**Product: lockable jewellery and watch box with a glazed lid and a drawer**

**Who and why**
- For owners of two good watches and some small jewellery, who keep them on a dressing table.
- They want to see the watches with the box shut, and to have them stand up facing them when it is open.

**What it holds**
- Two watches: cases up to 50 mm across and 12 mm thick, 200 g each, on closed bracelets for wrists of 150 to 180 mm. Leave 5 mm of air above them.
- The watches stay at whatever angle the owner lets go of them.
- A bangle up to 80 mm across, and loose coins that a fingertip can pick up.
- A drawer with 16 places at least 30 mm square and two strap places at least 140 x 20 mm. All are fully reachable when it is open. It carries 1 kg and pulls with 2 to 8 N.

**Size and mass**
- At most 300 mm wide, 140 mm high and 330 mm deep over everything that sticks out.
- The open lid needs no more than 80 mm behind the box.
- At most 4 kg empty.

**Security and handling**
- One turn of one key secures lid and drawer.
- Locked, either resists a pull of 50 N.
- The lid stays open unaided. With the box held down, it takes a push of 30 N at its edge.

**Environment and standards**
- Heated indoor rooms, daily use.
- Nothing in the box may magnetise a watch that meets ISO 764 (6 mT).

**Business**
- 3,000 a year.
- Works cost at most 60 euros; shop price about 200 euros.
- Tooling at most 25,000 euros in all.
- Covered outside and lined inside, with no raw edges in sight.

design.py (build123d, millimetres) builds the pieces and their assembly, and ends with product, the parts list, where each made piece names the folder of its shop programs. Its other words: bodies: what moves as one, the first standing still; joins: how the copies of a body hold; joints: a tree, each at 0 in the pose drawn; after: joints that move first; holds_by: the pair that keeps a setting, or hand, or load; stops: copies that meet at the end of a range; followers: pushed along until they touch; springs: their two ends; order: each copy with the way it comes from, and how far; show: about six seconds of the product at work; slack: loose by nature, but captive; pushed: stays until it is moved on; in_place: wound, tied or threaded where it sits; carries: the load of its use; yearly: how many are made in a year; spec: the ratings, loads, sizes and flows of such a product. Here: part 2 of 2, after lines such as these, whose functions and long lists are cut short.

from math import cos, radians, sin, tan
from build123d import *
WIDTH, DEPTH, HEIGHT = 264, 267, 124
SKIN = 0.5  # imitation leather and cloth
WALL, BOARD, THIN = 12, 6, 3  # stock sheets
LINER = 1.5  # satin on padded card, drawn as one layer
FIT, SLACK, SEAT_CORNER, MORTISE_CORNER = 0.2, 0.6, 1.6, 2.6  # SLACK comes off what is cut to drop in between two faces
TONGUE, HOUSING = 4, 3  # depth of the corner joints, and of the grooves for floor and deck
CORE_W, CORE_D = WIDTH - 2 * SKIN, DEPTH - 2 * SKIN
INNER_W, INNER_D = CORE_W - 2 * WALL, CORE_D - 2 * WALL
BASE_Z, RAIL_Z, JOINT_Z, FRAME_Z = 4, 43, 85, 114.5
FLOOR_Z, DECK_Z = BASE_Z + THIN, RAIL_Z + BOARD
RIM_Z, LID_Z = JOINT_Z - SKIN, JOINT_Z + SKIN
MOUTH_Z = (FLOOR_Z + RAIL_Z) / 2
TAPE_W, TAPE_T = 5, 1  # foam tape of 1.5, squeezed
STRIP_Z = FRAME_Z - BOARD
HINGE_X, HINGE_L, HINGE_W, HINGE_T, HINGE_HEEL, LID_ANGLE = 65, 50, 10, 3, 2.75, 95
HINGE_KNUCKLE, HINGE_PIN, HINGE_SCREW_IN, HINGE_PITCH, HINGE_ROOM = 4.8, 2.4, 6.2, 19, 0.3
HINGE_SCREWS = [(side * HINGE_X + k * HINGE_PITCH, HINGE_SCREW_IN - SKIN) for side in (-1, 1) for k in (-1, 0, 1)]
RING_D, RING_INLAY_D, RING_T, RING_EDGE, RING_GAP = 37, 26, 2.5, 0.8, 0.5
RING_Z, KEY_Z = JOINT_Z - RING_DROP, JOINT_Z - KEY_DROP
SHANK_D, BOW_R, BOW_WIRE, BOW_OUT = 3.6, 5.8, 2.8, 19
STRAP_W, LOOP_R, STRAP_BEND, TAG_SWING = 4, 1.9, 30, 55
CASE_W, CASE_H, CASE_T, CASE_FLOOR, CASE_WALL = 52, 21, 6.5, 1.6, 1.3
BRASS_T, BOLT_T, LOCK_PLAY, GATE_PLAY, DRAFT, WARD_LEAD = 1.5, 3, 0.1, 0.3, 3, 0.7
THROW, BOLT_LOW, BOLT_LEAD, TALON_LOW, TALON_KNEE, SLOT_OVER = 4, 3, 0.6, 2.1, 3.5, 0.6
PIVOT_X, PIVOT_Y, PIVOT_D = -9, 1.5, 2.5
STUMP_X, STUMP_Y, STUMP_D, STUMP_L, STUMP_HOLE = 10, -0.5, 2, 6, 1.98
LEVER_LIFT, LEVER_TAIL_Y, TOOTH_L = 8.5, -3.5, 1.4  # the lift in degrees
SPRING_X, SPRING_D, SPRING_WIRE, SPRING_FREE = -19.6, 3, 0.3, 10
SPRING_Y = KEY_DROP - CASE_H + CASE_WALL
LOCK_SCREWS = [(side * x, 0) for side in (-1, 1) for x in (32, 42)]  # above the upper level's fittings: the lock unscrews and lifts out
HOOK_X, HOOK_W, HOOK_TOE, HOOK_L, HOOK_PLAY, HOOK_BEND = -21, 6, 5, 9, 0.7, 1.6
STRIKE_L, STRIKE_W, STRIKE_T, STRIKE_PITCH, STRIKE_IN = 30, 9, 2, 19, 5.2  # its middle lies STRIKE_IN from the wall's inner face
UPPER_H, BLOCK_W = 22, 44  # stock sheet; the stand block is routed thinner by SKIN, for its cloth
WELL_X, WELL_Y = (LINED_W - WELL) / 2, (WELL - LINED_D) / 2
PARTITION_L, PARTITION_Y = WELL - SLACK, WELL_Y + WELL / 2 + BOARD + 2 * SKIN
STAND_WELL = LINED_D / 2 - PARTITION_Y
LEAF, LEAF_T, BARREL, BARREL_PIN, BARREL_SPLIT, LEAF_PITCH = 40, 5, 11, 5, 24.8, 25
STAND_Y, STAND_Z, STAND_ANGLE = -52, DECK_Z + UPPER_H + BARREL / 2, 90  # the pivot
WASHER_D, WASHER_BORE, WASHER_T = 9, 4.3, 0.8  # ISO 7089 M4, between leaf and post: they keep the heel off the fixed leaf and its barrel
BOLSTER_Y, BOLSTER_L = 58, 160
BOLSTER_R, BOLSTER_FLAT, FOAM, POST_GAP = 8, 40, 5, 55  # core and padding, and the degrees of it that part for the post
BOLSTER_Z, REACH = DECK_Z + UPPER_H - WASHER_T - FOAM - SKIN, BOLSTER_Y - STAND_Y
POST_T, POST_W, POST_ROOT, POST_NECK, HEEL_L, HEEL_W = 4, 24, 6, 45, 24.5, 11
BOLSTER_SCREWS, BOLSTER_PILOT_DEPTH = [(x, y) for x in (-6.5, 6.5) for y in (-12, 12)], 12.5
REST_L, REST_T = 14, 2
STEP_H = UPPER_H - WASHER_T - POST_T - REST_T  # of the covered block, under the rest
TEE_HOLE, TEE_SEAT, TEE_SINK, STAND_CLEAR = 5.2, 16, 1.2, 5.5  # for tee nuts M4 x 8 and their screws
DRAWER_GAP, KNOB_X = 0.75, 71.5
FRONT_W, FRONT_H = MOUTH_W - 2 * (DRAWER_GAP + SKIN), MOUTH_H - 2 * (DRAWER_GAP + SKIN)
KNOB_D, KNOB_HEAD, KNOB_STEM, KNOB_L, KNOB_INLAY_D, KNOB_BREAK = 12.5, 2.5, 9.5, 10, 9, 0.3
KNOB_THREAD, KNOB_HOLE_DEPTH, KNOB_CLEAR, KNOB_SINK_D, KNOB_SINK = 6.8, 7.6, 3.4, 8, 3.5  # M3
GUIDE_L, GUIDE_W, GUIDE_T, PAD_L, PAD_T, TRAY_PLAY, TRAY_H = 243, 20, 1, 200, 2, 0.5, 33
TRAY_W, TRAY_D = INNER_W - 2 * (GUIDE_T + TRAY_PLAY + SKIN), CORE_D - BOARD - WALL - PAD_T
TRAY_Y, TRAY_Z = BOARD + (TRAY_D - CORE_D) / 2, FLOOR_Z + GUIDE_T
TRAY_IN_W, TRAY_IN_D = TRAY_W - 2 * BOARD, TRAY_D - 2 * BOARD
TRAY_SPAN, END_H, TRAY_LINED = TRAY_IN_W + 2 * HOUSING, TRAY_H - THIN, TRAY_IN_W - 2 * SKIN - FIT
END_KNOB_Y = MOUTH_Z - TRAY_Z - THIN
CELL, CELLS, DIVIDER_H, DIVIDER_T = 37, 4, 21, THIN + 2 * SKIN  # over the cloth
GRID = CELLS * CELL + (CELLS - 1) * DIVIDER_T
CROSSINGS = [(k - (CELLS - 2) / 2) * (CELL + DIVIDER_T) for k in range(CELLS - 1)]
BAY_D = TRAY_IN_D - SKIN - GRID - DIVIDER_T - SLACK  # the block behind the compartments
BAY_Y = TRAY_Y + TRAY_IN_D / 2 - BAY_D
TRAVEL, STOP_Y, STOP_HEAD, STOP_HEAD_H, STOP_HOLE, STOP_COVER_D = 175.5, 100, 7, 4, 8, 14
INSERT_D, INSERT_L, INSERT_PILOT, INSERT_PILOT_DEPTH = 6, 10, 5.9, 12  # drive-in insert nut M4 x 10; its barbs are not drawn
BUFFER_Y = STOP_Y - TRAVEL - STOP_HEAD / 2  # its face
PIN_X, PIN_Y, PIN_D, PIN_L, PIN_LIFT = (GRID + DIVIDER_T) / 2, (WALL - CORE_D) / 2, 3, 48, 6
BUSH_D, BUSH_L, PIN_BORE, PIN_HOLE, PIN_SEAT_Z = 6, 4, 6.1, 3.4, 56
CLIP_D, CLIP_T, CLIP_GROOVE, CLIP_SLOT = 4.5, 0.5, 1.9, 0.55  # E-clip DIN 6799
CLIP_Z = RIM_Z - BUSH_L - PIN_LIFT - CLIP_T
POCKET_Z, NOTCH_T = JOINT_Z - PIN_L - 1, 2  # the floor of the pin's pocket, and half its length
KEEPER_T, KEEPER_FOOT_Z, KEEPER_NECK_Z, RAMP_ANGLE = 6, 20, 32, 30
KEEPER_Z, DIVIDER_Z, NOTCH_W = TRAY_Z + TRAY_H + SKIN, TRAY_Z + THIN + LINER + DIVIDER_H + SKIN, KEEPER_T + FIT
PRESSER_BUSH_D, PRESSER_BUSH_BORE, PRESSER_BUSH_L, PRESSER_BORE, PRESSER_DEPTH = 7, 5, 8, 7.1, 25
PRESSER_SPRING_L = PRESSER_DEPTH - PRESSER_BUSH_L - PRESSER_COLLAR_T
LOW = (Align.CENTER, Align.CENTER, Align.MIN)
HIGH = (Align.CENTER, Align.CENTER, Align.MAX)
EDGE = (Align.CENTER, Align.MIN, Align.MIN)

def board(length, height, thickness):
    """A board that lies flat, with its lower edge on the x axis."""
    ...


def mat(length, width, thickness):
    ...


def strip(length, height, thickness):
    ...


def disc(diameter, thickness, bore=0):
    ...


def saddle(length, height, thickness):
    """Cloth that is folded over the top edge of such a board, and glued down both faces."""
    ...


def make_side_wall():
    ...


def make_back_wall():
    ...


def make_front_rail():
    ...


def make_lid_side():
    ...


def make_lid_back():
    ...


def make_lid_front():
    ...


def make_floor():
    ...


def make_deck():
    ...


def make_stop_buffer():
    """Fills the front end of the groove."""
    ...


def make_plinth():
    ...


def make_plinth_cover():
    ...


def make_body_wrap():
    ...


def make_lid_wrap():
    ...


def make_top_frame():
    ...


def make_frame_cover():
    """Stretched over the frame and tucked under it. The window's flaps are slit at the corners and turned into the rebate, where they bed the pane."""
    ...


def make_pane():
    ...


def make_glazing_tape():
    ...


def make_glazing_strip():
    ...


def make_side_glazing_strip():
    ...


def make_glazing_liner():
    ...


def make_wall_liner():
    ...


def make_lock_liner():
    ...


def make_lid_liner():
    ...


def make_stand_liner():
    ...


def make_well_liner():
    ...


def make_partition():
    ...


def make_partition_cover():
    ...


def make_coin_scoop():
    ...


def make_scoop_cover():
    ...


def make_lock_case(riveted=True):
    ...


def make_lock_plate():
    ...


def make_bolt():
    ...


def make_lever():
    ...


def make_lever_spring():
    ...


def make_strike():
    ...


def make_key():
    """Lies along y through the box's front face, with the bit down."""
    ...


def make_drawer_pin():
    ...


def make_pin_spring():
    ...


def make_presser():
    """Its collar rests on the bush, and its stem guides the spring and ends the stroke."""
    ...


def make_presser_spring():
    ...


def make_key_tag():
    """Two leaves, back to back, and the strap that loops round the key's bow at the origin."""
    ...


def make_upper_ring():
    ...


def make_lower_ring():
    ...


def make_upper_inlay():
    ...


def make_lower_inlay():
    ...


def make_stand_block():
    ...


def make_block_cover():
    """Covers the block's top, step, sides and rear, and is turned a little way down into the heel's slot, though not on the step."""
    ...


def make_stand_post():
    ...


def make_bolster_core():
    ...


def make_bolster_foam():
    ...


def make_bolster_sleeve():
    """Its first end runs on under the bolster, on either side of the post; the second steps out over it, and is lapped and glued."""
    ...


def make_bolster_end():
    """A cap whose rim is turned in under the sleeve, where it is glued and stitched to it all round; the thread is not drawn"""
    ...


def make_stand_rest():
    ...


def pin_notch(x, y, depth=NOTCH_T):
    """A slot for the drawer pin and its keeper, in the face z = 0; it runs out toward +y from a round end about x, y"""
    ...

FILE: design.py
def make_pin_keeper():
    """Its leg is caught between the drawer's two fronts. The pin stands before its square face, and climbs its ramp as the drawer closes. x runs rearward from the pin"""
    toe, brow = LOCK_PLAY - NOTCH_T, BOARD + SKIN
    tail = brow + (KEEPER_Z - POCKET_Z) / tan(radians(RAMP_ANGLE))
    with BuildPart() as keeper:
        with BuildSketch():
            Polygon((toe, KEEPER_FOOT_Z), (NOTCH_T, KEEPER_FOOT_Z), (NOTCH_T, KEEPER_NECK_Z), (BOARD, KEEPER_NECK_Z), (BOARD, DIVIDER_Z), (tail, DIVIDER_Z), (tail, POCKET_Z),
                    (brow, KEEPER_Z), (NOTCH_T, KEEPER_Z), (NOTCH_T, POCKET_Z), (toe, POCKET_Z), align=None)
        extrude(amount=KEEPER_T)
    return keeper.part


def make_drawer_front():
    with BuildPart() as front:
        Box(FRONT_W, FRONT_H, BOARD, align=LOW)
        add(pin_notch(PIN_X, KEEPER_FOOT_Z - MOUTH_Z), mode=Mode.SUBTRACT)
        with GridLocations(2 * KNOB_X, 0, 2, 1):
            Hole(KNOB_CLEAR / 2)
    return front.part


def make_drawer_cover():
    with BuildPart() as cover:
        for grow, mode in (SKIN, Mode.ADD), (0, Mode.SUBTRACT):
            with BuildPart(mode=mode) as form:
                Box(FRONT_W + 2 * grow, FRONT_H + 2 * grow, BOARD + grow, align=LOW)
                fillet(form.edges().group_by(Axis.Z)[-1], SKIN + grow)
        with GridLocations(FRONT_W + 2 * SKIN, FRONT_H + 2 * SKIN, 2, 2):  # the flaps part at the corners
            Box(4 * SKIN, 4 * SKIN, 2 * BOARD, align=LOW, mode=Mode.SUBTRACT)
        add(pin_notch(PIN_X, KEEPER_FOOT_Z - MOUTH_Z), mode=Mode.SUBTRACT)
        with GridLocations(2 * KNOB_X, 0, 2, 1):
            Hole(KNOB_CLEAR / 2)
    return cover.part


def make_tray_side():
    with BuildPart() as side:
        board(TRAY_D, TRAY_H, BOARD - HOUSING)
        with Locations((0, THIN)):  # rebated for the ends and the bottom
            board(TRAY_IN_D, END_H, BOARD)
    return side.part


def make_side_cover():
    with BuildPart() as cloth:
        add(saddle(TRAY_D, TRAY_H, BOARD))
        with BuildSketch(Plane.XY.offset(BOARD - SKIN)):  # inside, it stops at the ends and the bottom
            Rectangle(TRAY_D, 3 * TRAY_H)
            with Locations((0, THIN)):
                Rectangle(TRAY_IN_D - FIT, TRAY_H, align=(Align.CENTER, Align.MIN), mode=Mode.SUBTRACT)
        extrude(amount=BOARD, mode=Mode.SUBTRACT)
    return cloth.part


def make_tray_back():
    return strip(TRAY_SPAN, END_H, BOARD)


def make_tray_front():
    with BuildPart() as end:
        board(TRAY_SPAN, END_H, BOARD)
        with Locations((0, END_KNOB_Y, BOARD)), GridLocations(2 * KNOB_X, 0, 2, 1):
            CounterBoreHole(KNOB_CLEAR / 2, KNOB_SINK_D / 2, KNOB_SINK)
        add([pin_notch(-PIN_X, KEEPER_FOOT_Z - TRAY_Z - THIN), pin_notch(-PIN_X, KEEPER_NECK_Z - TRAY_Z - THIN, BOARD)], mode=Mode.SUBTRACT)
    return end.part


def make_front_cover():
    with BuildPart() as cloth:
        add(saddle(TRAY_LINED, END_H, BOARD))
        split(bisect_by=Plane.XY.offset(SKIN))
        with Locations((-PIN_X, DIVIDER_Z - TRAY_Z - THIN)):  # cut away for the keeper
            Box(NOTCH_W, END_H, 2 * BOARD, align=EDGE, mode=Mode.SUBTRACT)
    return cloth.part


def make_tray_bottom():
    return mat(TRAY_SPAN, TRAY_D, THIN)


def make_tray_liner():
    return mat(TRAY_LINED, GRID + DIVIDER_T, LINER)


def halved(piece, y):
    """Cuts the halving slots, from the middle to the edge at y."""
    with BuildPart() as slotted:
        add(piece)
        with BuildSketch(), Locations(*[(x, y) for x in CROSSINGS]):
            SlotCenterToCenter(DIVIDER_H, DIVIDER_T + FIT, rotation=90)
        extrude(amount=DIVIDER_T, both=True, mode=Mode.SUBTRACT)
    return slotted.part


def make_cell_divider():
    return halved(make_strap_divider(), DIVIDER_H)


def make_row_cover():
    with BuildPart() as cloth:
        add(halved(make_strap_cover(), DIVIDER_H))
        with Locations(*[(x, 0) for x in CROSSINGS]):  # down one face it hangs as a tab for each cell
            Box(DIVIDER_T + FIT, 2 * DIVIDER_H, THIN, mode=Mode.SUBTRACT)
    return cloth.part


def make_column_cover():
    return halved(make_strap_cover(), 0)


def make_strap_divider():
    return strip(GRID, DIVIDER_H, THIN)


def make_strap_cover():
    return saddle(GRID, DIVIDER_H, THIN)


def make_cell_back():
    """Closes the compartments. The tray runs on behind it, to guide the drawer when they are all out."""
    return strip(TRAY_LINED, DIVIDER_H, THIN)


def make_cell_back_cover():
    return saddle(TRAY_LINED, DIVIDER_H, THIN)


def make_bay_block():
    """Fills the tray behind the compartments to its rim, and carries the stop. A notch clears the drawer pin at the end of the travel"""
    with BuildPart() as block:
        board(TRAY_LINED, BAY_D, END_H)
        with Locations(Location((PIN_X, PIN_Y + TRAVEL + PIN_D - BAY_Y, END_H), (180, 0, 0))):
            add(pin_notch(0, 0, TRAY_Z + TRAY_H - POCKET_Z), mode=Mode.SUBTRACT)
        with Locations((0, STOP_Y - BAY_Y, END_H)):
            Hole(INSERT_PILOT / 2, INSERT_PILOT_DEPTH)
    return block.part


def make_drawer_guide():
    return mat(GUIDE_W, GUIDE_L, GUIDE_T)


def make_drawer_pad():
    return strip(PAD_L, GUIDE_W, PAD_T)


def make_knob():
    with BuildPart() as knob:
        Cylinder(KNOB_STEM / 2, KNOB_L, align=LOW)
        with Locations((0, 0, KNOB_L)):
            Cylinder(KNOB_D / 2, KNOB_HEAD, align=HIGH)
        chamfer(knob.edges().filter_by(GeomType.CIRCLE).group_by(SortBy.RADIUS)[-1], KNOB_BREAK)
        with Locations((0, 0, KNOB_L)):
            Hole(KNOB_INLAY_D / 2, SKIN)
        Hole(1.5, KNOB_THREAD)
        Hole(1.25, KNOB_HOLE_DEPTH)
    return knob.part


def make_knob_inlay():
    return disc(KNOB_INLAY_D - FIT, SKIN)


# Bought parts
def hinge_leaf(own):
    pitch = HINGE_L / 5
    with BuildPart() as leaf:
        with BuildSketch(Plane.XZ):
            Polygon((-HINGE_W, 0), (HINGE_HEEL, 0), (0, HINGE_T), (-HINGE_W, HINGE_T), align=None)  # the slope behind the pin is the stop
        extrude(amount=HINGE_L / 2, both=True)
        fillet(leaf.edges().filter_by(Axis.Z).group_by(Axis.X)[0], 1)
        for k in range(5):
            with Locations(Location((0, (k - 2) * pitch, HINGE_T), (90, 0, 0))):
                if k % 2 == own:
                    Cylinder(HINGE_KNUCKLE / 2, pitch - 0.1)
                else:
                    Cylinder(HINGE_KNUCKLE / 2 + 0.1, pitch, mode=Mode.SUBTRACT)
        with Locations((-HINGE_SCREW_IN, 0, HINGE_T)), GridLocations(0, HINGE_PITCH, 1, 3):
            CounterSinkHole(1.4, 2.7, counter_sink_angle=90)
    return leaf.part


def make_hinge_box_leaf():
    with BuildPart() as leaf:
        add(hinge_leaf(0))
        with Locations(Location((0, 0, HINGE_T), (90, 0, 0))):
            Cylinder(HINGE_PIN / 2, HINGE_L)
    return leaf.part


def make_hinge_lid_leaf():
    with BuildPart() as leaf:
        mirror(hinge_leaf(1), about=Plane((0, 0, HINGE_T), z_dir=(HINGE_T, 0, HINGE_HEEL)))
        with Locations(Location((0, 0, HINGE_T), (90, 0, 0))):
            Cylinder(HINGE_PIN / 2 + 0.03, HINGE_L, mode=Mode.SUBTRACT)
    return leaf.part


def turned(*section):
    with BuildPart() as piece:
        with BuildSketch(Plane.XZ):
            Polygon(*section, align=None)
        revolve(axis=Axis.Z)
    return piece.part


def make_wood_screw(d, length):
    with BuildPart() as screw:
        add(turned((0, 0), (0, -length), (0.1, -length), (d / 2, 1.2 * d - length), (d / 2, -d / 2), (d, 0)))
        for turn in 0, 90:
            Box(d, d / 5, d / 2, rotation=(0, 0, turn), mode=Mode.SUBTRACT)
    return screw.part

def make_pan_screw(d, length, head, height):
    with BuildPart() as screw:
        add(turned((0, height), (0, -length), (d / 2, -length), (d / 2, 0), (head / 2, 0), (head / 2, 0.45 * height), (0.3 * head, height)))
        with Locations((0, 0, height)):
            for turn in 0, 90:
                Box(d, d / 5, height, rotation=(0, 0, turn), mode=Mode.SUBTRACT)
    return screw.part


def make_socket_screw(length):
    """M4, countersunk."""
    with BuildPart() as screw:
        add(turned((0, 0), (0, -length), (1.6, -length), (2, 0.4 - length), (2, -2.48), (4.48, 0)))
        with BuildSketch():
            RegularPolygon(1.25, 6, major_radius=False)
        extrude(amount=-1.5, mode=Mode.SUBTRACT)
    return screw.part


def make_stop_screw():
    """M4 x 10, cap head."""
    with BuildPart() as screw:
        add(turned((0, STOP_HEAD_H), (0, -INSERT_L), (2, -INSERT_L), (2, 0), (STOP_HEAD / 2, 0), (STOP_HEAD / 2, STOP_HEAD_H - 0.4), (STOP_HEAD / 2 - 0.4, STOP_HEAD_H)))
        with BuildSketch(Plane.XY.offset(STOP_HEAD_H)):
            RegularPolygon(1.5, 6, major_radius=False)
        extrude(amount=-2.2, mode=Mode.SUBTRACT)
    return screw.part


def torque_leaf(side, low, high):
    """A leaf of the torque hinge, whose barrel reaches from low to high along the pin."""
    inner = BARREL / 2 + 0.3
    with BuildPart() as leaf:
        with Locations((side * (LEAF / 2 + inner) / 2, 0)):
            Box(LEAF / 2 - inner, LEAF, LEAF_T, align=LOW)
        fillet(leaf.edges().filter_by(Axis.Z).sort_by(lambda edge: side * edge.center().X)[-2:], 3)
        with Locations((side * inner / 2, low)):
            Box(inner, high - low, LEAF_T, align=EDGE)
        with Locations(Location((0, (low + high) / 2, BARREL / 2), (90, 0, 0))):
            Cylinder(BARREL / 2, high - low)
            Hole(BARREL_PIN / 2 + 0.02)
        with Locations((side * LEAF_PITCH / 2, 0, LEAF_T)), GridLocations(0, LEAF_PITCH, 1, 2):
            CounterSinkHole(2.15, 4.3, counter_sink_angle=90)
    return leaf.part


def make_torque_hinge_pin():
    with BuildPart() as pin, Locations(Location((0, 0, BARREL / 2), (90, 0, 0))):
        Cylinder(BARREL_PIN / 2, LEAF - 1)
    return pin.part


def make_tee_nut():
    """Driven in until its flange bears on the wood at z = 0; its prongs are not drawn"""
    return turned((2, 1.1), (2, -6.9), (2.65, -6.9), (2.65, 0), (7.5, 0), (7.5, 1.1))


def make_pin_clip():
    with BuildPart() as clip:
        add(disc(CLIP_D, CLIP_T, CLIP_GROOVE))
        Box(CLIP_D, 0.85 * CLIP_GROOVE, CLIP_T, align=(Align.MIN, Align.CENTER, Align.MIN), mode=Mode.SUBTRACT)
    return clip.part

def facing(turn, reach, z):
    """Stands a board up with its back at this reach from the centre: turn 0 is the rear, 180 the front."""
    return Rot(0, 0, turn) * Location((0, reach, z), (90, 0, 0))


if __name__ == "__main__":
    SIDES, FLIP = (90, 270), Rot(180, 0, 0)
    lock = facing(180, INNER_D / 2 + CASE_T, KEY_Z)
    LEVER_Z, BOLT_Z = CASE_FLOOR + LOCK_PLAY, CASE_T - BOLT_T - 2 * LOCK_PLAY
    ring = Location((0, -DEPTH / 2, RING_Z), (90, 0, 0))
    strike = Pos(-HOOK_X, -INNER_D / 2 - STRIKE_IN, JOINT_Z)
    hinges = [Location((side * HINGE_X, DEPTH / 2, JOINT_Z - HINGE_T), (0, 0, 90)) for side in (-1, 1)]
    pin = Pos(PIN_X, PIN_Y)
    block = Pos(0, STAND_Y, DECK_Z)
    leaves = block * Location((0, 0, UPPER_H), (0, 0, 90))
    leaf_screws = {way: [Pos(side * LEAF_PITCH / 2, STAND_Y + way * LEAF_PITCH / 2) for side in (-1, 1)] for way in (-1, 1)}
    heads = Pos(0, 0, DECK_Z + UPPER_H + LEAF_T + 0.18)
    partitions = [Pos(side * WELL_X, 0) * facing(0, PARTITION_Y - SKIN, DECK_Z) for side in (-1, 1)]
    roll = Pos(0, BOLSTER_Y, BOLSTER_Z)
    guides = [Pos(side * (INNER_W / 2 - GUIDE_T - GUIDE_W / 2), 0, z) for z in (FLOOR_Z, RAIL_Z - GUIDE_T) for side in (-1, 1)]
    guides += [Location((side * INNER_W / 2, 0, MOUTH_Z), (0, -side * 90, 0)) for side in (-1, 1)]
    tray = Pos(0, TRAY_Y, TRAY_Z)
    drawer_front = Location((0, BOARD - CORE_D / 2, MOUTH_Z), (90, 0, 0))
    knobs = [drawer_front * Pos(side * KNOB_X, 0, BOARD + SKIN) for side in (-1, 1)]
    cells = tray * Pos(0, (GRID - TRAY_IN_D) / 2 + SKIN, THIN + LINER)
    rows, columns = [[cells * facing(turn, x + THIN / 2, 0) for x in CROSSINGS] for turn in (0, 90)]
    flanks = [cells * facing(turn, GRID / 2 + SKIN + THIN, 0) for turn in (*SIDES, 0)]
    reach = {0: INNER_D / 2, 90: INNER_W / 2, 180: INNER_D / 2, 270: INNER_W / 2}
    hinge_screw, long_screw, short_screw = make_wood_screw(2.5, 25), make_wood_screw(2.5, 16), make_wood_screw(2, 10)

    assembly = Compound(children=[
        *[facing(turn, CORE_W / 2, BASE_Z) * make_side_wall() for turn in SIDES],  # Side wall
        facing(0, CORE_D / 2, BASE_Z) * make_back_wall(),  # Back wall-1
        facing(180, CORE_D / 2, RAIL_Z) * make_front_rail(),  # Front rail-1
        Pos(0, 0, BASE_Z) * make_floor(),  # Floor-1
        Pos(0, 0, RAIL_Z) * make_deck(),  # Deck-1
        Pos(0, 0, 0) * make_body_wrap(),  # Body wrap-1
        Pos(0, 0, BASE_Z - SKIN) * FLIP * make_plinth(),  # Plinth-1
        Pos(0, 0, BASE_Z - SKIN) * FLIP * make_plinth_cover(),  # Plinth cover-1
        *[Pos(0, (INNER_D - GUIDE_L) / 2) * place * make_drawer_guide() for place in guides],  # Drawer guide
        facing(0, INNER_D / 2, MOUTH_Z - GUIDE_W / 2) * make_drawer_pad(),  # Drawer pad-1
        Pos(0, BUFFER_Y, RAIL_Z) * make_stop_buffer(),  # Stop buffer-1
        *[facing(turn, reach[turn], DECK_Z) * make_wall_liner() for turn in (*SIDES, 0)],  # Wall liner
        facing(180, INNER_D / 2, DECK_Z) * make_lock_liner(),  # Lock liner-1
        *[place * make_partition() for place in partitions],  # Partition
        *[place * make_partition_cover() for place in partitions],  # Partition cover
        Pos(-WELL_X, WELL_Y, DECK_Z) * make_well_liner(),  # Well liner-1
        Pos(WELL_X, WELL_Y, DECK_Z) * make_coin_scoop(),  # Coin scoop-1
        Pos(WELL_X, WELL_Y, DECK_Z) * make_scoop_cover(),  # Scoop cover-1
        Pos(0, PARTITION_Y + STAND_WELL / 2, DECK_Z) * make_stand_liner(),  # Stand liner-1
        Pos(0, STOP_Y, DECK_Z + LINER) * disc(STOP_COVER_D, 1),  # Stop cover-1

        *[facing(turn, CORE_W / 2, LID_Z) * make_lid_side() for turn in SIDES],  # Lid side
        facing(0, CORE_D / 2, LID_Z) * make_lid_back(),  # Lid back-1
        facing(180, CORE_D / 2, LID_Z) * make_lid_front(),  # Lid front-1
        Pos(0, 0, 0) * make_lid_wrap(),  # Lid wrap-1
        Pos(0, 0, FRAME_Z) * make_top_frame(),  # Top frame-1
        Pos(0, 0, FRAME_Z) * make_frame_cover(),  # Frame cover-1
        Pos(0, 0, FRAME_Z + TAPE_T) * make_pane(),  # Pane-1
        Pos(0, 0, FRAME_Z) * make_glazing_tape(),  # Glazing tape-1
        *[Rot(0, 0, turn) * Pos(0, -reach[turn], STRIP_Z) * make_glazing_strip() for turn in (0, 180)],  # Glazing strip
        *[Rot(0, 0, turn) * Pos(0, -reach[turn], STRIP_Z) * make_side_glazing_strip() for turn in SIDES],  # Side glazing strip
        Pos(0, 0, STRIP_Z - LINER) * make_glazing_liner(),  # Glazing liner-1
        *[facing(turn, reach[turn], LID_Z) * make_lid_liner() for turn in reach],  # Lid liner
        *[place * make_hinge_box_leaf() for place in hinges],  # Hinge box leaf
        *[place * Pos(0, 0, HINGE_T) * Rot(0, -LID_ANGLE, 0) * Pos(0, 0, -HINGE_T) * make_hinge_lid_leaf() for place in hinges],  # Hinge lid leaf
        *[Pos(x, CORE_D / 2 - y, JOINT_Z) * Rot(turn, 0, 0) * Pos(0, 0, -FIT) * hinge_screw for turn in (0, 180) for x, y in HINGE_SCREWS],  # Hinge screw

        lock * make_lock_case(),  # Lock case-1
        lock * Pos(0, 0, CASE_T) * make_lock_plate(),  # Lock plate-1
        lock * Pos(0, 0, LEVER_Z) * make_lever(),  # Lever-1
        lock * Location((SPRING_X, SPRING_Y, LEVER_Z + BRASS_T / 2), (-90, 0, 0)) * make_lever_spring(),  # Lever spring-1
        lock * Pos(THROW, 0, BOLT_Z) * make_bolt(),  # Bolt-1
        lock * Pos(STUMP_X + THROW, STUMP_Y, BOLT_Z + BOLT_T - STUMP_L) * disc(STUMP_D, STUMP_L),  # Stump-1
        *[lock * Pos(x, y, CASE_T + BRASS_T) * short_screw for x, y in LOCK_SCREWS],  # Lock screw
        strike * make_strike(),  # Strike-1
        *[strike * Pos(side * STRIKE_PITCH / 2, 0) * FLIP * long_screw for side in (-1, 1)],  # Strike screw
        ring * make_upper_ring(),  # Upper ring-1
        ring * make_lower_ring(),  # Lower ring-1
        ring * Pos(0, 0, RING_T - SKIN) * make_upper_inlay(),  # Upper inlay-1
        ring * Pos(0, 0, RING_T - SKIN) * make_lower_inlay(),  # Lower inlay-1
        Pos(0, -DEPTH / 2, KEY_Z) * make_key(),  # Key-1
        Pos(0, -DEPTH / 2 - BOW_OUT, KEY_Z - BOW_R) * make_key_tag(),  # Key tag-1
        pin * Pos(0, 0, JOINT_Z) * make_drawer_pin(),  # Drawer pin-1
        pin * Pos(0, 0, CLIP_Z) * make_pin_clip(),  # Pin clip-1
        pin * Pos(0, 0, PIN_SEAT_Z) * make_pin_spring(),  # Pin spring-1
        pin * Pos(0, 0, RIM_Z - BUSH_L) * disc(BUSH_D, BUSH_L, 3.2),  # Pin bush-1
        pin * Pos(0, 0, JOINT_Z) * make_presser(),  # Presser-1
        pin * Pos(0, 0, LID_Z + PRESSER_DEPTH - PRESSER_SPRING_L) * make_presser_spring(),  # Presser spring-1
        pin * Pos(0, 0, LID_Z) * disc(PRESSER_BUSH_D, PRESSER_BUSH_L, PRESSER_BUSH_BORE),  # Presser bush-1

        block * make_stand_block(),  # Stand block-1
        block * make_block_cover(),  # Block cover-1
        Pos(0, PARTITION_Y - REST_L / 2, DECK_Z + STEP_H) * make_stand_rest(),  # Stand rest-1
        *[place * Pos(0, 0, RAIL_Z + TEE_SINK) * FLIP * make_tee_nut() for place in leaf_screws[-1]],  # Tee nut
        leaves * torque_leaf(-1, -LEAF / 2, BARREL_SPLIT - LEAF / 2),  # Torque hinge fixed leaf-1
        leaves * torque_leaf(1, BARREL_SPLIT - LEAF / 2 + FIT, LEAF / 2),  # Torque hinge moving leaf-1
        leaves * make_torque_hinge_pin(),  # Torque hinge pin-1
        *[place * heads * make_socket_screw(30) for place in leaf_screws[-1]],  # Stand screw
        *[place * heads * make_socket_screw(10) for place in leaf_screws[1]],  # Post screw
        *[place * Pos(0, 0, DECK_Z + UPPER_H - WASHER_T) * disc(WASHER_D, WASHER_T, WASHER_BORE) for place in leaf_screws[1]],  # Post washer
        block * Pos(0, 0, STEP_H + REST_T) * make_stand_post(),  # Stand post-1
        roll * make_bolster_core(),  # Bolster core-1
        roll * make_bolster_foam(),  # Bolster foam-1
        roll * make_bolster_sleeve(),  # Bolster sleeve-1
        *[roll * facing(-turn, SKIN - BOLSTER_L / 2, 0) * make_bolster_end() for turn in SIDES],  # Bolster end
        *[roll * Pos(x, y, SKIN + FOAM - POST_T) * FLIP * long_screw for x, y in BOLSTER_SCREWS],  # Bolster screw

        drawer_front * make_drawer_front(),  # Drawer front-1
        drawer_front * make_drawer_cover(),  # Drawer cover-1
        *[tray * facing(turn, TRAY_W / 2, 0) * make_tray_side() for turn in SIDES],  # Tray side
        *[tray * facing(turn, TRAY_W / 2, 0) * make_side_cover() for turn in SIDES],  # Side cover
        tray * facing(0, TRAY_D / 2, THIN) * make_tray_back(),  # Tray back-1
        tray * facing(180, TRAY_D / 2, THIN) * make_tray_front(),  # Tray front-1
        tray * facing(180, TRAY_D / 2, THIN) * make_front_cover(),  # Front cover-1
        tray * make_tray_bottom(),  # Tray bottom-1
        cells * Pos(0, DIVIDER_T / 2, -LINER) * make_tray_liner(),  # Tray liner-1
        *[place * make_cell_divider() for place in rows],  # Cell divider
        *[place * Location((0, DIVIDER_H, 0), (0, 0, 180)) * make_cell_divider() for place in columns],  # Cell divider
        *[place * make_row_cover() for place in rows],  # Row cover
        *[place * make_column_cover() for place in columns],  # Column cover
        *[place * make_strap_divider() for place in flanks[:2]],  # Strap divider
        *[place * make_strap_cover() for place in flanks[:2]],  # Strap cover
        flanks[2] * make_cell_back(),  # Cell back-1
        flanks[2] * make_cell_back_cover(),  # Cell back cover-1
        Pos(0, BAY_Y, TRAY_Z + THIN) * make_bay_block(),  # Bay block-1
        Pos(0, STOP_Y, TRAY_Z + TRAY_H - INSERT_L) * disc(INSERT_D, INSERT_L, 4),  # Stop insert-1
        Pos(0, STOP_Y, TRAY_Z + TRAY_H) * make_stop_screw(),  # Stop screw-1
        pin * facing(90, KEEPER_T / 2, 0) * make_pin_keeper(),  # Pin keeper-1
        *[place * make_knob() for place in knobs],  # Knob
        *[place * Pos(0, 0, KNOB_L - SKIN) * make_knob_inlay() for place in knobs],  # Knob inlay
        *[place * FLIP * Pos(0, 0, SKIN + 2 * BOARD - KNOB_SINK) * disc(7, 0.5, 3.2) for place in knobs],  # Knob washer
        *[place * FLIP * Pos(0, 0, SKIN + 2 * BOARD - KNOB_SINK + 0.5) * make_pan_screw(3, 14, 5.6, 2.4) for place in knobs],  # Knob screw
    ])


def made(material, finish, *names, **more):
    return {name: {"folder": name.lower().replace(" ", "_"), "material": material, "finish": finish, **more} for name in names}


def copies(name, first, last=None):
    """Copies 1 to first, or first to last."""
    return [f"{name}-{k}" for k in (range(first, last + 1) if last else range(1, first + 1))]


def glue(pieces, *onto):
    return [[a, b, "glue"] for a in ([pieces] if isinstance(pieces, str) else pieces) for b in onto]


def put(way, travel, *names):
    """One step for each copy."""
    return [{"put": [name], "from": way, "travel": travel} for name in names]


def wound(name):
    """A cover that is laid round its core, folded and glued in place"""
    return {"put": [name], "in_place": "wound"}


def covered(core, cover):
    """A board gets its cloth on the bench, and goes in from above."""
    return [{"group": core, "steps": [{"put": [core]}, wound(cover)]}, *put(UP, 60, "@" + core)]


UP, DOWN, LEFT, RIGHT, FRONT, REAR = [0, 0, 1], [0, 0, -1], [-1, 0, 0], [1, 0, 0], [0, -1, 0], [0, 1, 0]
LEATHER, SATIN, PALE, PRIMER = "#42342f leather", "#3a2c27 fabric", "#77675e leather", "#3a2c27 paint"
BRONZE = "bronze"  # brass plate, toned to a bronze colour
HINGE = {"bought": "stop hinge 50, brass, stops at 95 degrees", "material": "brass", "finish": "brass"}
TORQUE = {"bought": "torque hinge 40 x 40, left, 0.8 N m, for M4", "material": "zinc die-cast", "finish": "black powder coated"}
STRIPS = ["Glazing strip-1", "Glazing strip-2", "Side glazing strip-1", "Side glazing strip-2"]
DIVIDERS = [*zip(copies("Cell divider", 6), copies("Row cover", 3) + copies("Column cover", 3)), *zip(copies("Strap divider", 2), copies("Strap cover", 2)), ("Cell back-1", "Cell back cover-1")]
PARTITIONS = [*zip(copies("Partition", 2), copies("Partition cover", 2)), ("Stand block-1", "Block cover-1")]
SPRING_AT = [-SPRING_X, -INNER_D / 2 - CASE_T + CASE_FLOOR + LOCK_PLAY + BRASS_T / 2]

product = {
    "name": "Glass-lid watch and jewellery box",
    "yearly": 3000,
    "pieces": {
        **made("MDF", PRIMER, "Side wall", "Front rail", "Floor", "Deck", "Lid side", "Top frame", "Glazing strip", "Side glazing strip", "Drawer front", "Tray bottom"),
        **made("MDF", "MDF", "Plinth", "Coin scoop", "Partition", "Tray side", "Tray front", "Cell divider", "Cell back", "Strap divider"),
        **made("plywood", PRIMER, "Back wall", "Lid back", "Lid front", "Stand block", "Tray back"),  # they take screws or knocks on their edges
        # all leather is imitation leather on a cloth backing
        **made("leather", LEATHER, "Body wrap", "Lid wrap", "Frame cover", "Drawer cover", "Upper inlay", "Lower inlay", "Knob inlay"),
        **made("leather", "#2b201c leather", "Key tag"),  # its leaves are glued and stitched together; the thread is drawn as grooves

        **made("leather", PALE, "Bolster sleeve", "Bolster end"),
        **made("fabric", "#5a3a22 fabric", "Plinth cover"),
        **made("fabric", SATIN, "Scoop cover", "Partition cover", "Block cover", "Side cover", "Front cover", "Row cover", "Column cover", "Strap cover", "Cell back cover"),
        **made("card", SATIN, "Wall liner", "Lock liner", "Lid liner", "Glazing liner", "Stand liner", "Well liner", "Tray liner"),
        **made("felt", "#3a2c27 felt", "Drawer pad", "Stand rest"),
        **made("foam", "grey foam", "Bolster foam"),
        **made("rubber EPDM", "black rubber", "Stop buffer"),
        **made("pine", "pine", "Bolster core"),
        **made("pine", PRIMER, "Bay block"),
        **made("zinc", BRONZE, "Upper ring", "Lower ring", "Key"),
        **made("zinc", BRONZE, "Lock case", set=True),
        **made("brass C260", "brass", "Lock plate", "Bolt", "Lever", "Strike", "Pin keeper"),
        **made("spring steel", "steel", "Lever spring", "Pin spring", "Presser spring"),
        **made("structural steel S355", BRONZE, "Stand post",
               threads=[{"male": False, "d": 4, "pitch": 0.7, "from": [x, LEAF_PITCH / 2, 0], "to": [x, LEAF_PITCH / 2, POST_T]} for x in (-LEAF_PITCH / 2, LEAF_PITCH / 2)]),
        **made("brass C360", "brass", "Drawer pin", "Presser"),
        **made("brass C360", BRONZE, "Knob", threads=[{"male": False, "d": 3, "pitch": 0.5, "from": [0, 0, 0], "to": [0, 0, KNOB_THREAD]}]),
        "Pane": {"bought": "toughened glass 223 x 227 x 3, edges ground", "material": "glass", "finish": "clear", "grams": 380},
        "Glazing tape": {"bought": "double-sided foam glazing tape 5 x 1.5", "material": "foam", "finish": "black foam", "grams": 1},
        "Hinge box leaf": {**HINGE, "grams": 14.5},
        "Hinge lid leaf": {**HINGE, "grams": 13.5},
        "Hinge screw": {"bought": "WOOD 2.5x25", "finish": "brass"},
        "Bolster screw": {"bought": "WOOD 2.5x16"},
        "Lock screw": {"bought": "WOOD 2x10", "finish": "brass"},
        "Strike screw": {"bought": "WOOD 2.5x16", "finish": "brass"},
        "Stump": {"bought": "ISO2338 2x6"},
        "Pin clip": {"bought": "DIN6799 1.9"},
        "Pin bush": {"bought": "round spacer M3 x 4, bore 3.2, outside 6, nylon", "material": "pa6", "finish": "black nylon", "grams": 0.1},

        "Presser bush": {"bought": "wrapped composite bush 5 x 7 x 8", "material": "mild steel", "finish": "zinc steel", "grams": 1.1},
        "Stop insert": {"bought": "drive-in insert nut for wood M4 x 10, barbed, body 6", "material": "brass", "finish": "brass", "grams": 1.5,
                        "threads": [{"male": False, "d": 4, "pitch": 0.7, "from": [0, 0, 0], "to": [0, 0, INSERT_L]}]},
        "Stop screw": {"bought": "ISO4762 M4x10"},  # taken out from above, it lets the drawer out
        "Stop cover": {"bought": "self-adhesive felt dot 14 x 1", "material": "felt", "finish": "#3a2c27 felt", "grams": 0.1},
        "Torque hinge fixed leaf": {**TORQUE, "grams": 32.5},
        "Torque hinge moving leaf": {**TORQUE, "grams": 26.6},
        "Torque hinge pin": {**TORQUE, "material": "stainless steel 303", "finish": "stainless steel", "grams": 6},
        "Tee nut": {"bought": "drive-in tee nut M4 x 8, flange 15, four prongs", "material": "mild steel", "finish": "zinc steel", "grams": 2,
                    "threads": [{"male": False, "d": 4, "pitch": 0.7, "from": [0, 0, -6.9], "to": [0, 0, 1.1]}]},
        "Stand screw": {"bought": "ISO10642 M4x30"},
        "Post screw": {"bought": "ISO10642 M4x10"},
        "Post washer": {"bought": "ISO7089 M4"},
        "Drawer guide": {"bought": "self-adhesive UHMW polyethylene slide tape 20 x 1, 243 long", "material": "HDPE", "finish": "black plastic", "grams": 4.6},
        "Knob washer": {"bought": "ISO7089 M3"},
        "Knob screw": {"bought": "ISO7045 M3x14"},  # set with thread lock, which is not listed as a join
    },
    "bodies": {
        "box": [],
        "lid": [*copies("Lid side", 2), "Lid back-1", "Lid front-1", "Lid wrap-1", "Top frame-1", "Frame cover-1", "Pane-1", "Glazing tape-1", *STRIPS, "Glazing liner-1",
                *copies("Lid liner", 4), *copies("Hinge lid leaf", 2), *copies("Hinge screw", 7, 12), "Strike-1", *copies("Strike screw", 2), "Upper ring-1", "Upper inlay-1",
                "Presser bush-1", "Presser spring-1"],
        "presser": ["Presser-1"],
        "key": ["Key-1"],
        "tag": ["Key tag-1"],
        "lever": ["Lever-1"],
        "bolt": ["Bolt-1", "Stump-1"],
        "pin": ["Drawer pin-1", "Pin clip-1"],
        "stand": ["Torque hinge moving leaf-1", *copies("Post screw", 2), *copies("Post washer", 2), "Stand post-1", "Bolster core-1", "Bolster foam-1", "Bolster sleeve-1", *copies("Bolster end", 2), *copies("Bolster screw", 4)],
        "drawer": ["Drawer front-1", "Drawer cover-1", *copies("Tray side", 2), *copies("Side cover", 2), "Tray back-1", "Tray front-1", "Front cover-1", "Tray bottom-1", "Tray liner-1",
                   "Bay block-1", "Stop insert-1", "Stop screw-1", "Pin keeper-1",
                   *sum(DIVIDERS, ()), *copies("Knob", 2), *copies("Knob inlay", 2), *copies("Knob washer", 2), *copies("Knob screw", 2)],
    },
    "joins": [
        *glue(["Back wall-1", "Front rail-1", "Floor-1", "Deck-1", "Body wrap-1"], *copies("Side wall", 2)),
        *glue(["Floor-1", "Deck-1", "Body wrap-1", "Wall liner-3", "Drawer pad-1"], "Back wall-1"),
        *glue(["Deck-1", "Body wrap-1", "Lock liner-1", "Lower ring-1", "Pin bush-1"], "Front rail-1"),
        *glue(["Wall liner-1", "Drawer guide-5"], "Side wall-1"),
        *glue(["Wall liner-2", "Drawer guide-6"], "Side wall-2"),
        *glue(["Body wrap-1", *copies("Drawer guide", 2)], "Floor-1"),
        *glue(["Body wrap-1", "Plinth cover-1"], "Plinth-1"),
        *glue([*copies("Partition", 2), "Stand block-1", "Well liner-1", "Coin scoop-1", "Stand liner-1", "Stop buffer-1", *copies("Drawer guide", 3, 4)], "Deck-1"),
        *glue("Stop cover-1", "Stand liner-1"),
        *[[nut, "Deck-1", "press"] for nut in copies("Tee nut", 2)],
        *[[cover, core, "glue"] for core, cover in (*PARTITIONS, *DIVIDERS, *zip(copies("Tray side", 2), copies("Side cover", 2)))],
        *glue("Scoop cover-1", "Coin scoop-1"),
        *glue("Stand rest-1", "Block cover-1"),
        *glue(["Body wrap-1", "Lower inlay-1"], "Lower ring-1"),
        ["Lock case-1", "Lock plate-1", "stake"],
        ["Stump-1", "Bolt-1", "press"],
        ["Stop insert-1", "Bay block-1", "press"],
        *glue(["Lid back-1", "Lid front-1", "Lid wrap-1"], *copies("Lid side", 2)),
        *glue("Lid wrap-1", "Lid back-1", "Lid front-1", "Top frame-1", "Upper ring-1"),
        *glue(["Frame cover-1", *STRIPS], "Top frame-1"),
        *glue(["Pane-1", *STRIPS], "Glazing tape-1"),
        *glue("Glazing liner-1", *STRIPS),
        *[[liner, wall, "glue"] for liner, wall in zip(copies("Lid liner", 4), ("Lid back-1", "Lid side-1", "Lid front-1", "Lid side-2"))],
        *[[bead, wall, "glue"] for bead, wall in zip(STRIPS, ("Lid front-1", "Lid back-1", "Lid side-2", "Lid side-1"))],
        *glue("Upper ring-1", "Lid front-1", "Upper inlay-1"),
        *glue("Presser bush-1", "Lid front-1"),
        *glue(["Bolster foam-1", *copies("Bolster end", 2)], "Bolster core-1"),
        *glue("Bolster sleeve-1", "Bolster foam-1"),
        *[[end, "Bolster sleeve-1", "sew"] for end in copies("Bolster end", 2)],
        *glue(["Tray back-1", "Tray front-1", "Tray bottom-1"], *copies("Tray side", 2)),
        *glue(["Tray back-1", "Tray front-1", "Tray liner-1", "Bay block-1"], "Tray bottom-1"),
        *glue("Bay block-1", "Tray back-1"),
        *glue(["Tray front-1", "Drawer cover-1"], "Drawer front-1"),
        *glue(["Front cover-1", "Pin keeper-1"], "Tray front-1"),
        *glue([core for core, _ in DIVIDERS], "Tray liner-1"),
        *[[leather, knob, "glue"] for leather, knob in zip(copies("Knob inlay", 2), copies("Knob", 2))],
    ],
    "joints": [
        # the key also pulls out at 0 and 360, and turns idly about 105 degrees beyond either until its bit meets the bolt
        {"name": "key", "type": "hinge", "on": "box", "moves": "key", "at": [0, -DEPTH / 2, KEY_Z], "axis": REAR, "range": [0, 360], "holds_by": "hand"},
        {"name": "tag", "type": "ball", "on": "key", "moves": "tag", "at": [0, -DEPTH / 2 - BOW_OUT, KEY_Z], "axis": LEFT, "slack": True},
        {"name": "lever", "type": "hinge", "on": "box", "moves": "lever", "at": [-PIVOT_X, -INNER_D / 2, KEY_Z + PIVOT_Y], "axis": REAR, "range": [0, LEVER_LIFT + 3]},  # up to the case's wall
        {"name": "bolt", "type": "slide", "on": "box", "moves": "bolt", "at": [-STUMP_X - THROW, -INNER_D / 2, KEY_Z + STUMP_Y], "axis": RIGHT, "range": [-SLOT_OVER, THROW + SLOT_OVER],
         "holds_by": ["Lever-1", "Stump-1"]},
        {"name": "lid", "type": "hinge", "on": "box", "moves": "lid", "at": [0, DEPTH / 2, JOINT_Z], "axis": LEFT, "range": [0, LID_ANGLE]},
        {"name": "stand", "type": "hinge", "on": "box", "moves": "stand", "at": [0, STAND_Y, STAND_Z], "axis": RIGHT, "range": [0, STAND_ANGLE],
         "after": {"lid": LID_ANGLE}, "holds_by": ["Torque hinge moving leaf-1", "Torque hinge fixed leaf-1"]},
        {"name": "pin", "type": "slide", "on": "box", "moves": "pin", "at": [PIN_X, PIN_Y, JOINT_Z], "axis": UP, "range": [-1, PIN_LIFT]},
        {"name": "presser", "type": "slide", "on": "lid", "moves": "presser", "at": [PIN_X, PIN_Y, JOINT_Z], "axis": UP, "range": [0, PIN_LIFT]},
        {"name": "drawer", "type": "slide", "on": "box", "moves": "drawer", "at": [0, -DEPTH / 2, MOUTH_Z], "axis": FRONT, "range": [0, TRAVEL],
         "after": {"lid": LID_ANGLE, "tag.turn": TAG_SWING}},  # the drawer itself brushes the tag aside
    ],
    "followers": [
        {"joint": "bolt", "between": ["Bolt-1", "Key-1"], "pushed": True},
        {"joint": "lever", "between": ["Lever-1", "Key-1", "Stump-1"], "toward": -1},
        {"joint": "pin", "between": ["Drawer pin-1", "Presser-1"], "toward": 1},
    ],
    "springs": [{"copy": "Lever spring-1", "from": ["box", [*SPRING_AT, KEY_Z + SPRING_Y]], "to": ["lever", [*SPRING_AT, KEY_Z + LEVER_TAIL_Y]]},
                {"copy": "Pin spring-1", "from": ["box", [PIN_X, PIN_Y, PIN_SEAT_Z]], "to": ["pin", [PIN_X, PIN_Y, CLIP_Z]]},
                {"copy": "Presser spring-1", "from": ["lid", [PIN_X, PIN_Y, LID_Z + PRESSER_DEPTH]], "to": ["presser", [PIN_X, PIN_Y, LID_Z + PRESSER_DEPTH - PRESSER_SPRING_L]]}],
    "stops": [
        {"joint": "lid", "at": LID_ANGLE, "between": ["Hinge lid leaf-1", "Hinge box leaf-1"]},
        {"joint": "lid", "at": 0, "between": ["Lid wrap-1", "Body wrap-1"]},
        {"joint": "stand", "at": STAND_ANGLE, "between": ["Stand post-1", "Stand block-1"]},
        {"joint": "stand", "at": 0, "between": ["Stand post-1", "Stand rest-1"]},
        {"joint": "drawer", "at": 0, "between": ["Tray back-1", "Drawer pad-1"]},
        {"joint": "drawer", "at": TRAVEL, "between": ["Stop screw-1", "Stop buffer-1"]},
        {"joint": "pin", "at": PIN_LIFT, "between": ["Pin clip-1", "Pin bush-1"]},
        {"joint": "presser", "at": 0, "between": ["Presser-1", "Presser bush-1"]},
        {"joint": "presser", "at": PIN_LIFT, "between": ["Presser-1", "Lid front-1"]},
    ],
    "order": [
        {"put": ["Deck-1"]},
        *put(DOWN, 20, *copies("Tee nut", 2), "Stop buffer-1"),
        *put(REAR, 20, "Back wall-1"), *put(FRONT, 20, "Front rail-1"), *put(LEFT, 20, "Side wall-1"), *put(RIGHT, 20, "Side wall-2"),
        {"put": ["Drawer guide-5"], "path": [[5, 0, 0], [0, 0, -50]]}, {"put": ["Drawer guide-6"], "path": [[-5, 0, 0], [0, 0, -50]]},
        {"group": "floor", "steps": [{"put": ["Floor-1"]}, *put(UP, 10, *copies("Drawer guide", 2))]},
        *put(DOWN, 50, *copies("Drawer guide", 3, 4), "Drawer pad-1", "@floor"),
        wound("Body wrap-1"),
        *put(UP, 60, *copies("Wall liner", 3), "Lock liner-1"),
        {"group": "plinth", "steps": [{"put": ["Plinth-1"]}, *put(DOWN, 10, "Plinth cover-1")]},
        *put(DOWN, 10, "@plinth"),
        {"group": "lock", "steps": [
            {"put": ["Lock case-1"]}, *put(REAR, 15, "Lever-1", "Lever spring-1"),
            {"group": "bolt", "steps": [{"put": ["Bolt-1"]}, *put(FRONT, 10, "Stump-1")]},
            *put(REAR, 15, "@bolt", "Lock plate-1")]},
        {"put": ["@lock"], "path": [[0, 10, 0], [0, 0, 40]]},
        *[{"put": [screw], "path": [[0, 15, 0], [0, 0, 40]]} for screw in copies("Lock screw", 4)],
        *[step for pair in PARTITIONS for step in covered(*pair)],
        {"group": "scoop", "steps": [{"put": ["Coin scoop-1"]}, *put(UP, 30, "Scoop cover-1")]},
        *put(UP, 60, "@scoop", "Well liner-1", "Stand liner-1", "Stand rest-1"),
        {"group": "drawer", "steps": [
            {"put": ["Tray bottom-1"]}, *put(LEFT, 10, "Tray side-1"), *put(RIGHT, 10, "Tray side-2"), *put(UP, 40, "Tray back-1", "Tray front-1"), wound("Side cover-1"), wound("Side cover-2"),
            {"group": "front", "steps": [{"put": ["Drawer front-1"]}, wound("Drawer cover-1")]},
            *put(FRONT, 20, "@front", *copies("Knob", 2), *copies("Knob inlay", 2)), *put(REAR, 25, *copies("Knob washer", 2), *copies("Knob screw", 2)),
            wound("Front cover-1"), *put(UP, 40, "Tray liner-1"), *[step for pair in DIVIDERS for step in covered(*pair)],
            *put(UP, 40, "Bay block-1", "Stop insert-1", "Pin keeper-1")]},
        *put(FRONT, 270, "@drawer"), *put(UP, 60, "Stop screw-1", "Stop cover-1"),
        {"group": "pin", "steps": [{"put": ["Drawer pin-1"]}, *put(LEFT, 10, "Pin clip-1")]},
        *put(UP, 60, "Pin spring-1", "@pin", "Pin bush-1"),
        {"group": "stand", "steps": [
            {"put": ["Bolster core-1"]}, *put(LEFT, 170, "Bolster foam-1"), *put(DOWN, 30, "Stand post-1", *copies("Bolster screw", 4)),
            # the ends are machine-sewn to the open sleeve, and the last stretch by hand once the padded core is in; they are listed apart
            *put(LEFT, 10, "Bolster end-1"), *put(RIGHT, 10, "Bolster end-2"), wound("Bolster sleeve-1"), *put(UP, 30, *copies("Post washer", 2)),
            {"put": ["Torque hinge fixed leaf-1", "Torque hinge moving leaf-1", "Torque hinge pin-1"], "from": UP, "travel": 30}, *put(UP, 30, *copies("Post screw", 2))]},
        *put(UP, 60, "@stand", *copies("Stand screw", 2)),
        {"group": "lid", "steps": [
            {"put": ["Lid back-1"]}, *put(LEFT, 20, "Lid side-1"), *put(RIGHT, 20, "Lid front-1", "Lid side-2"),
            wound("Lid wrap-1"), *put(UP, 40, *copies("Lid liner", 4), "Glazing liner-1", *STRIPS),
            {"group": "frame", "steps": [{"put": ["Top frame-1"]}, wound("Frame cover-1"), *put(DOWN, 20, "Pane-1", "Glazing tape-1")]},
            *put(UP, 20, "@frame"), *put(DOWN, 30, "Presser spring-1", "Presser-1", "Presser bush-1", "Strike-1", *copies("Strike screw", 2), *copies("Hinge lid leaf", 2), *copies("Hinge screw", 7, 12))]},
        # each hinge comes in one piece and is screwed to both rims with the lid held open; its leaves are listed apart
        *put(UP, 30, *copies("Hinge box leaf", 2), *copies("Hinge screw", 6), "@lid"),
        *put(FRONT, 10, "Lower ring-1", "Upper ring-1", "Lower inlay-1", "Upper inlay-1"),
        *put(FRONT, 30, "Key-1"),
        {"put": ["Key tag-1"], "in_place": "tied"},  # curled through the bow, folded and stitched
    ],
    "show": [
        {"move": {"tag.turn": 90}, "seconds": 0.2},
        {"move": {"key": 360}, "seconds": 0.9},  # locks
        {"move": {"key": 0}, "seconds": 0.9},  # and unlocks
        {"move": {"lid": LID_ANGLE, "tag.turn": 0}, "seconds": 1.3},
        {"move": {"stand": STAND_ANGLE}, "seconds": 1.2},
        {"move": {"drawer": 10}, "seconds": 0.2, "steady": True},
        {"move": {"drawer": 40, "tag.turn": TAG_SWING}, "seconds": 0.3, "steady": True},
        {"move": {"drawer": TRAVEL}, "seconds": 1.1},
    ],
    "carries": [{"on": ["Bolster core-1"], "newtons": 4}, {"on": ["Tray bottom-1"], "newtons": 10}],
    "spec": {"size": [WIDTH, None, HEIGHT], "grams": 3250, "work": [{"drive": "key", "by": "finger", "out": "bolt", "travel": THROW, "newtons": 5}],
             "loads": [{"on": "Strike-1", "newtons": 100, "way": DOWN},  # the bolt's pull when a hand lifts the locked lid
                       {"joint": "key", "newton_metres": 0.5}, {"joint": "stand", "newtons": 50}, {"on": "Bolster core-1", "newtons": 50, "way": RIGHT}]},
}
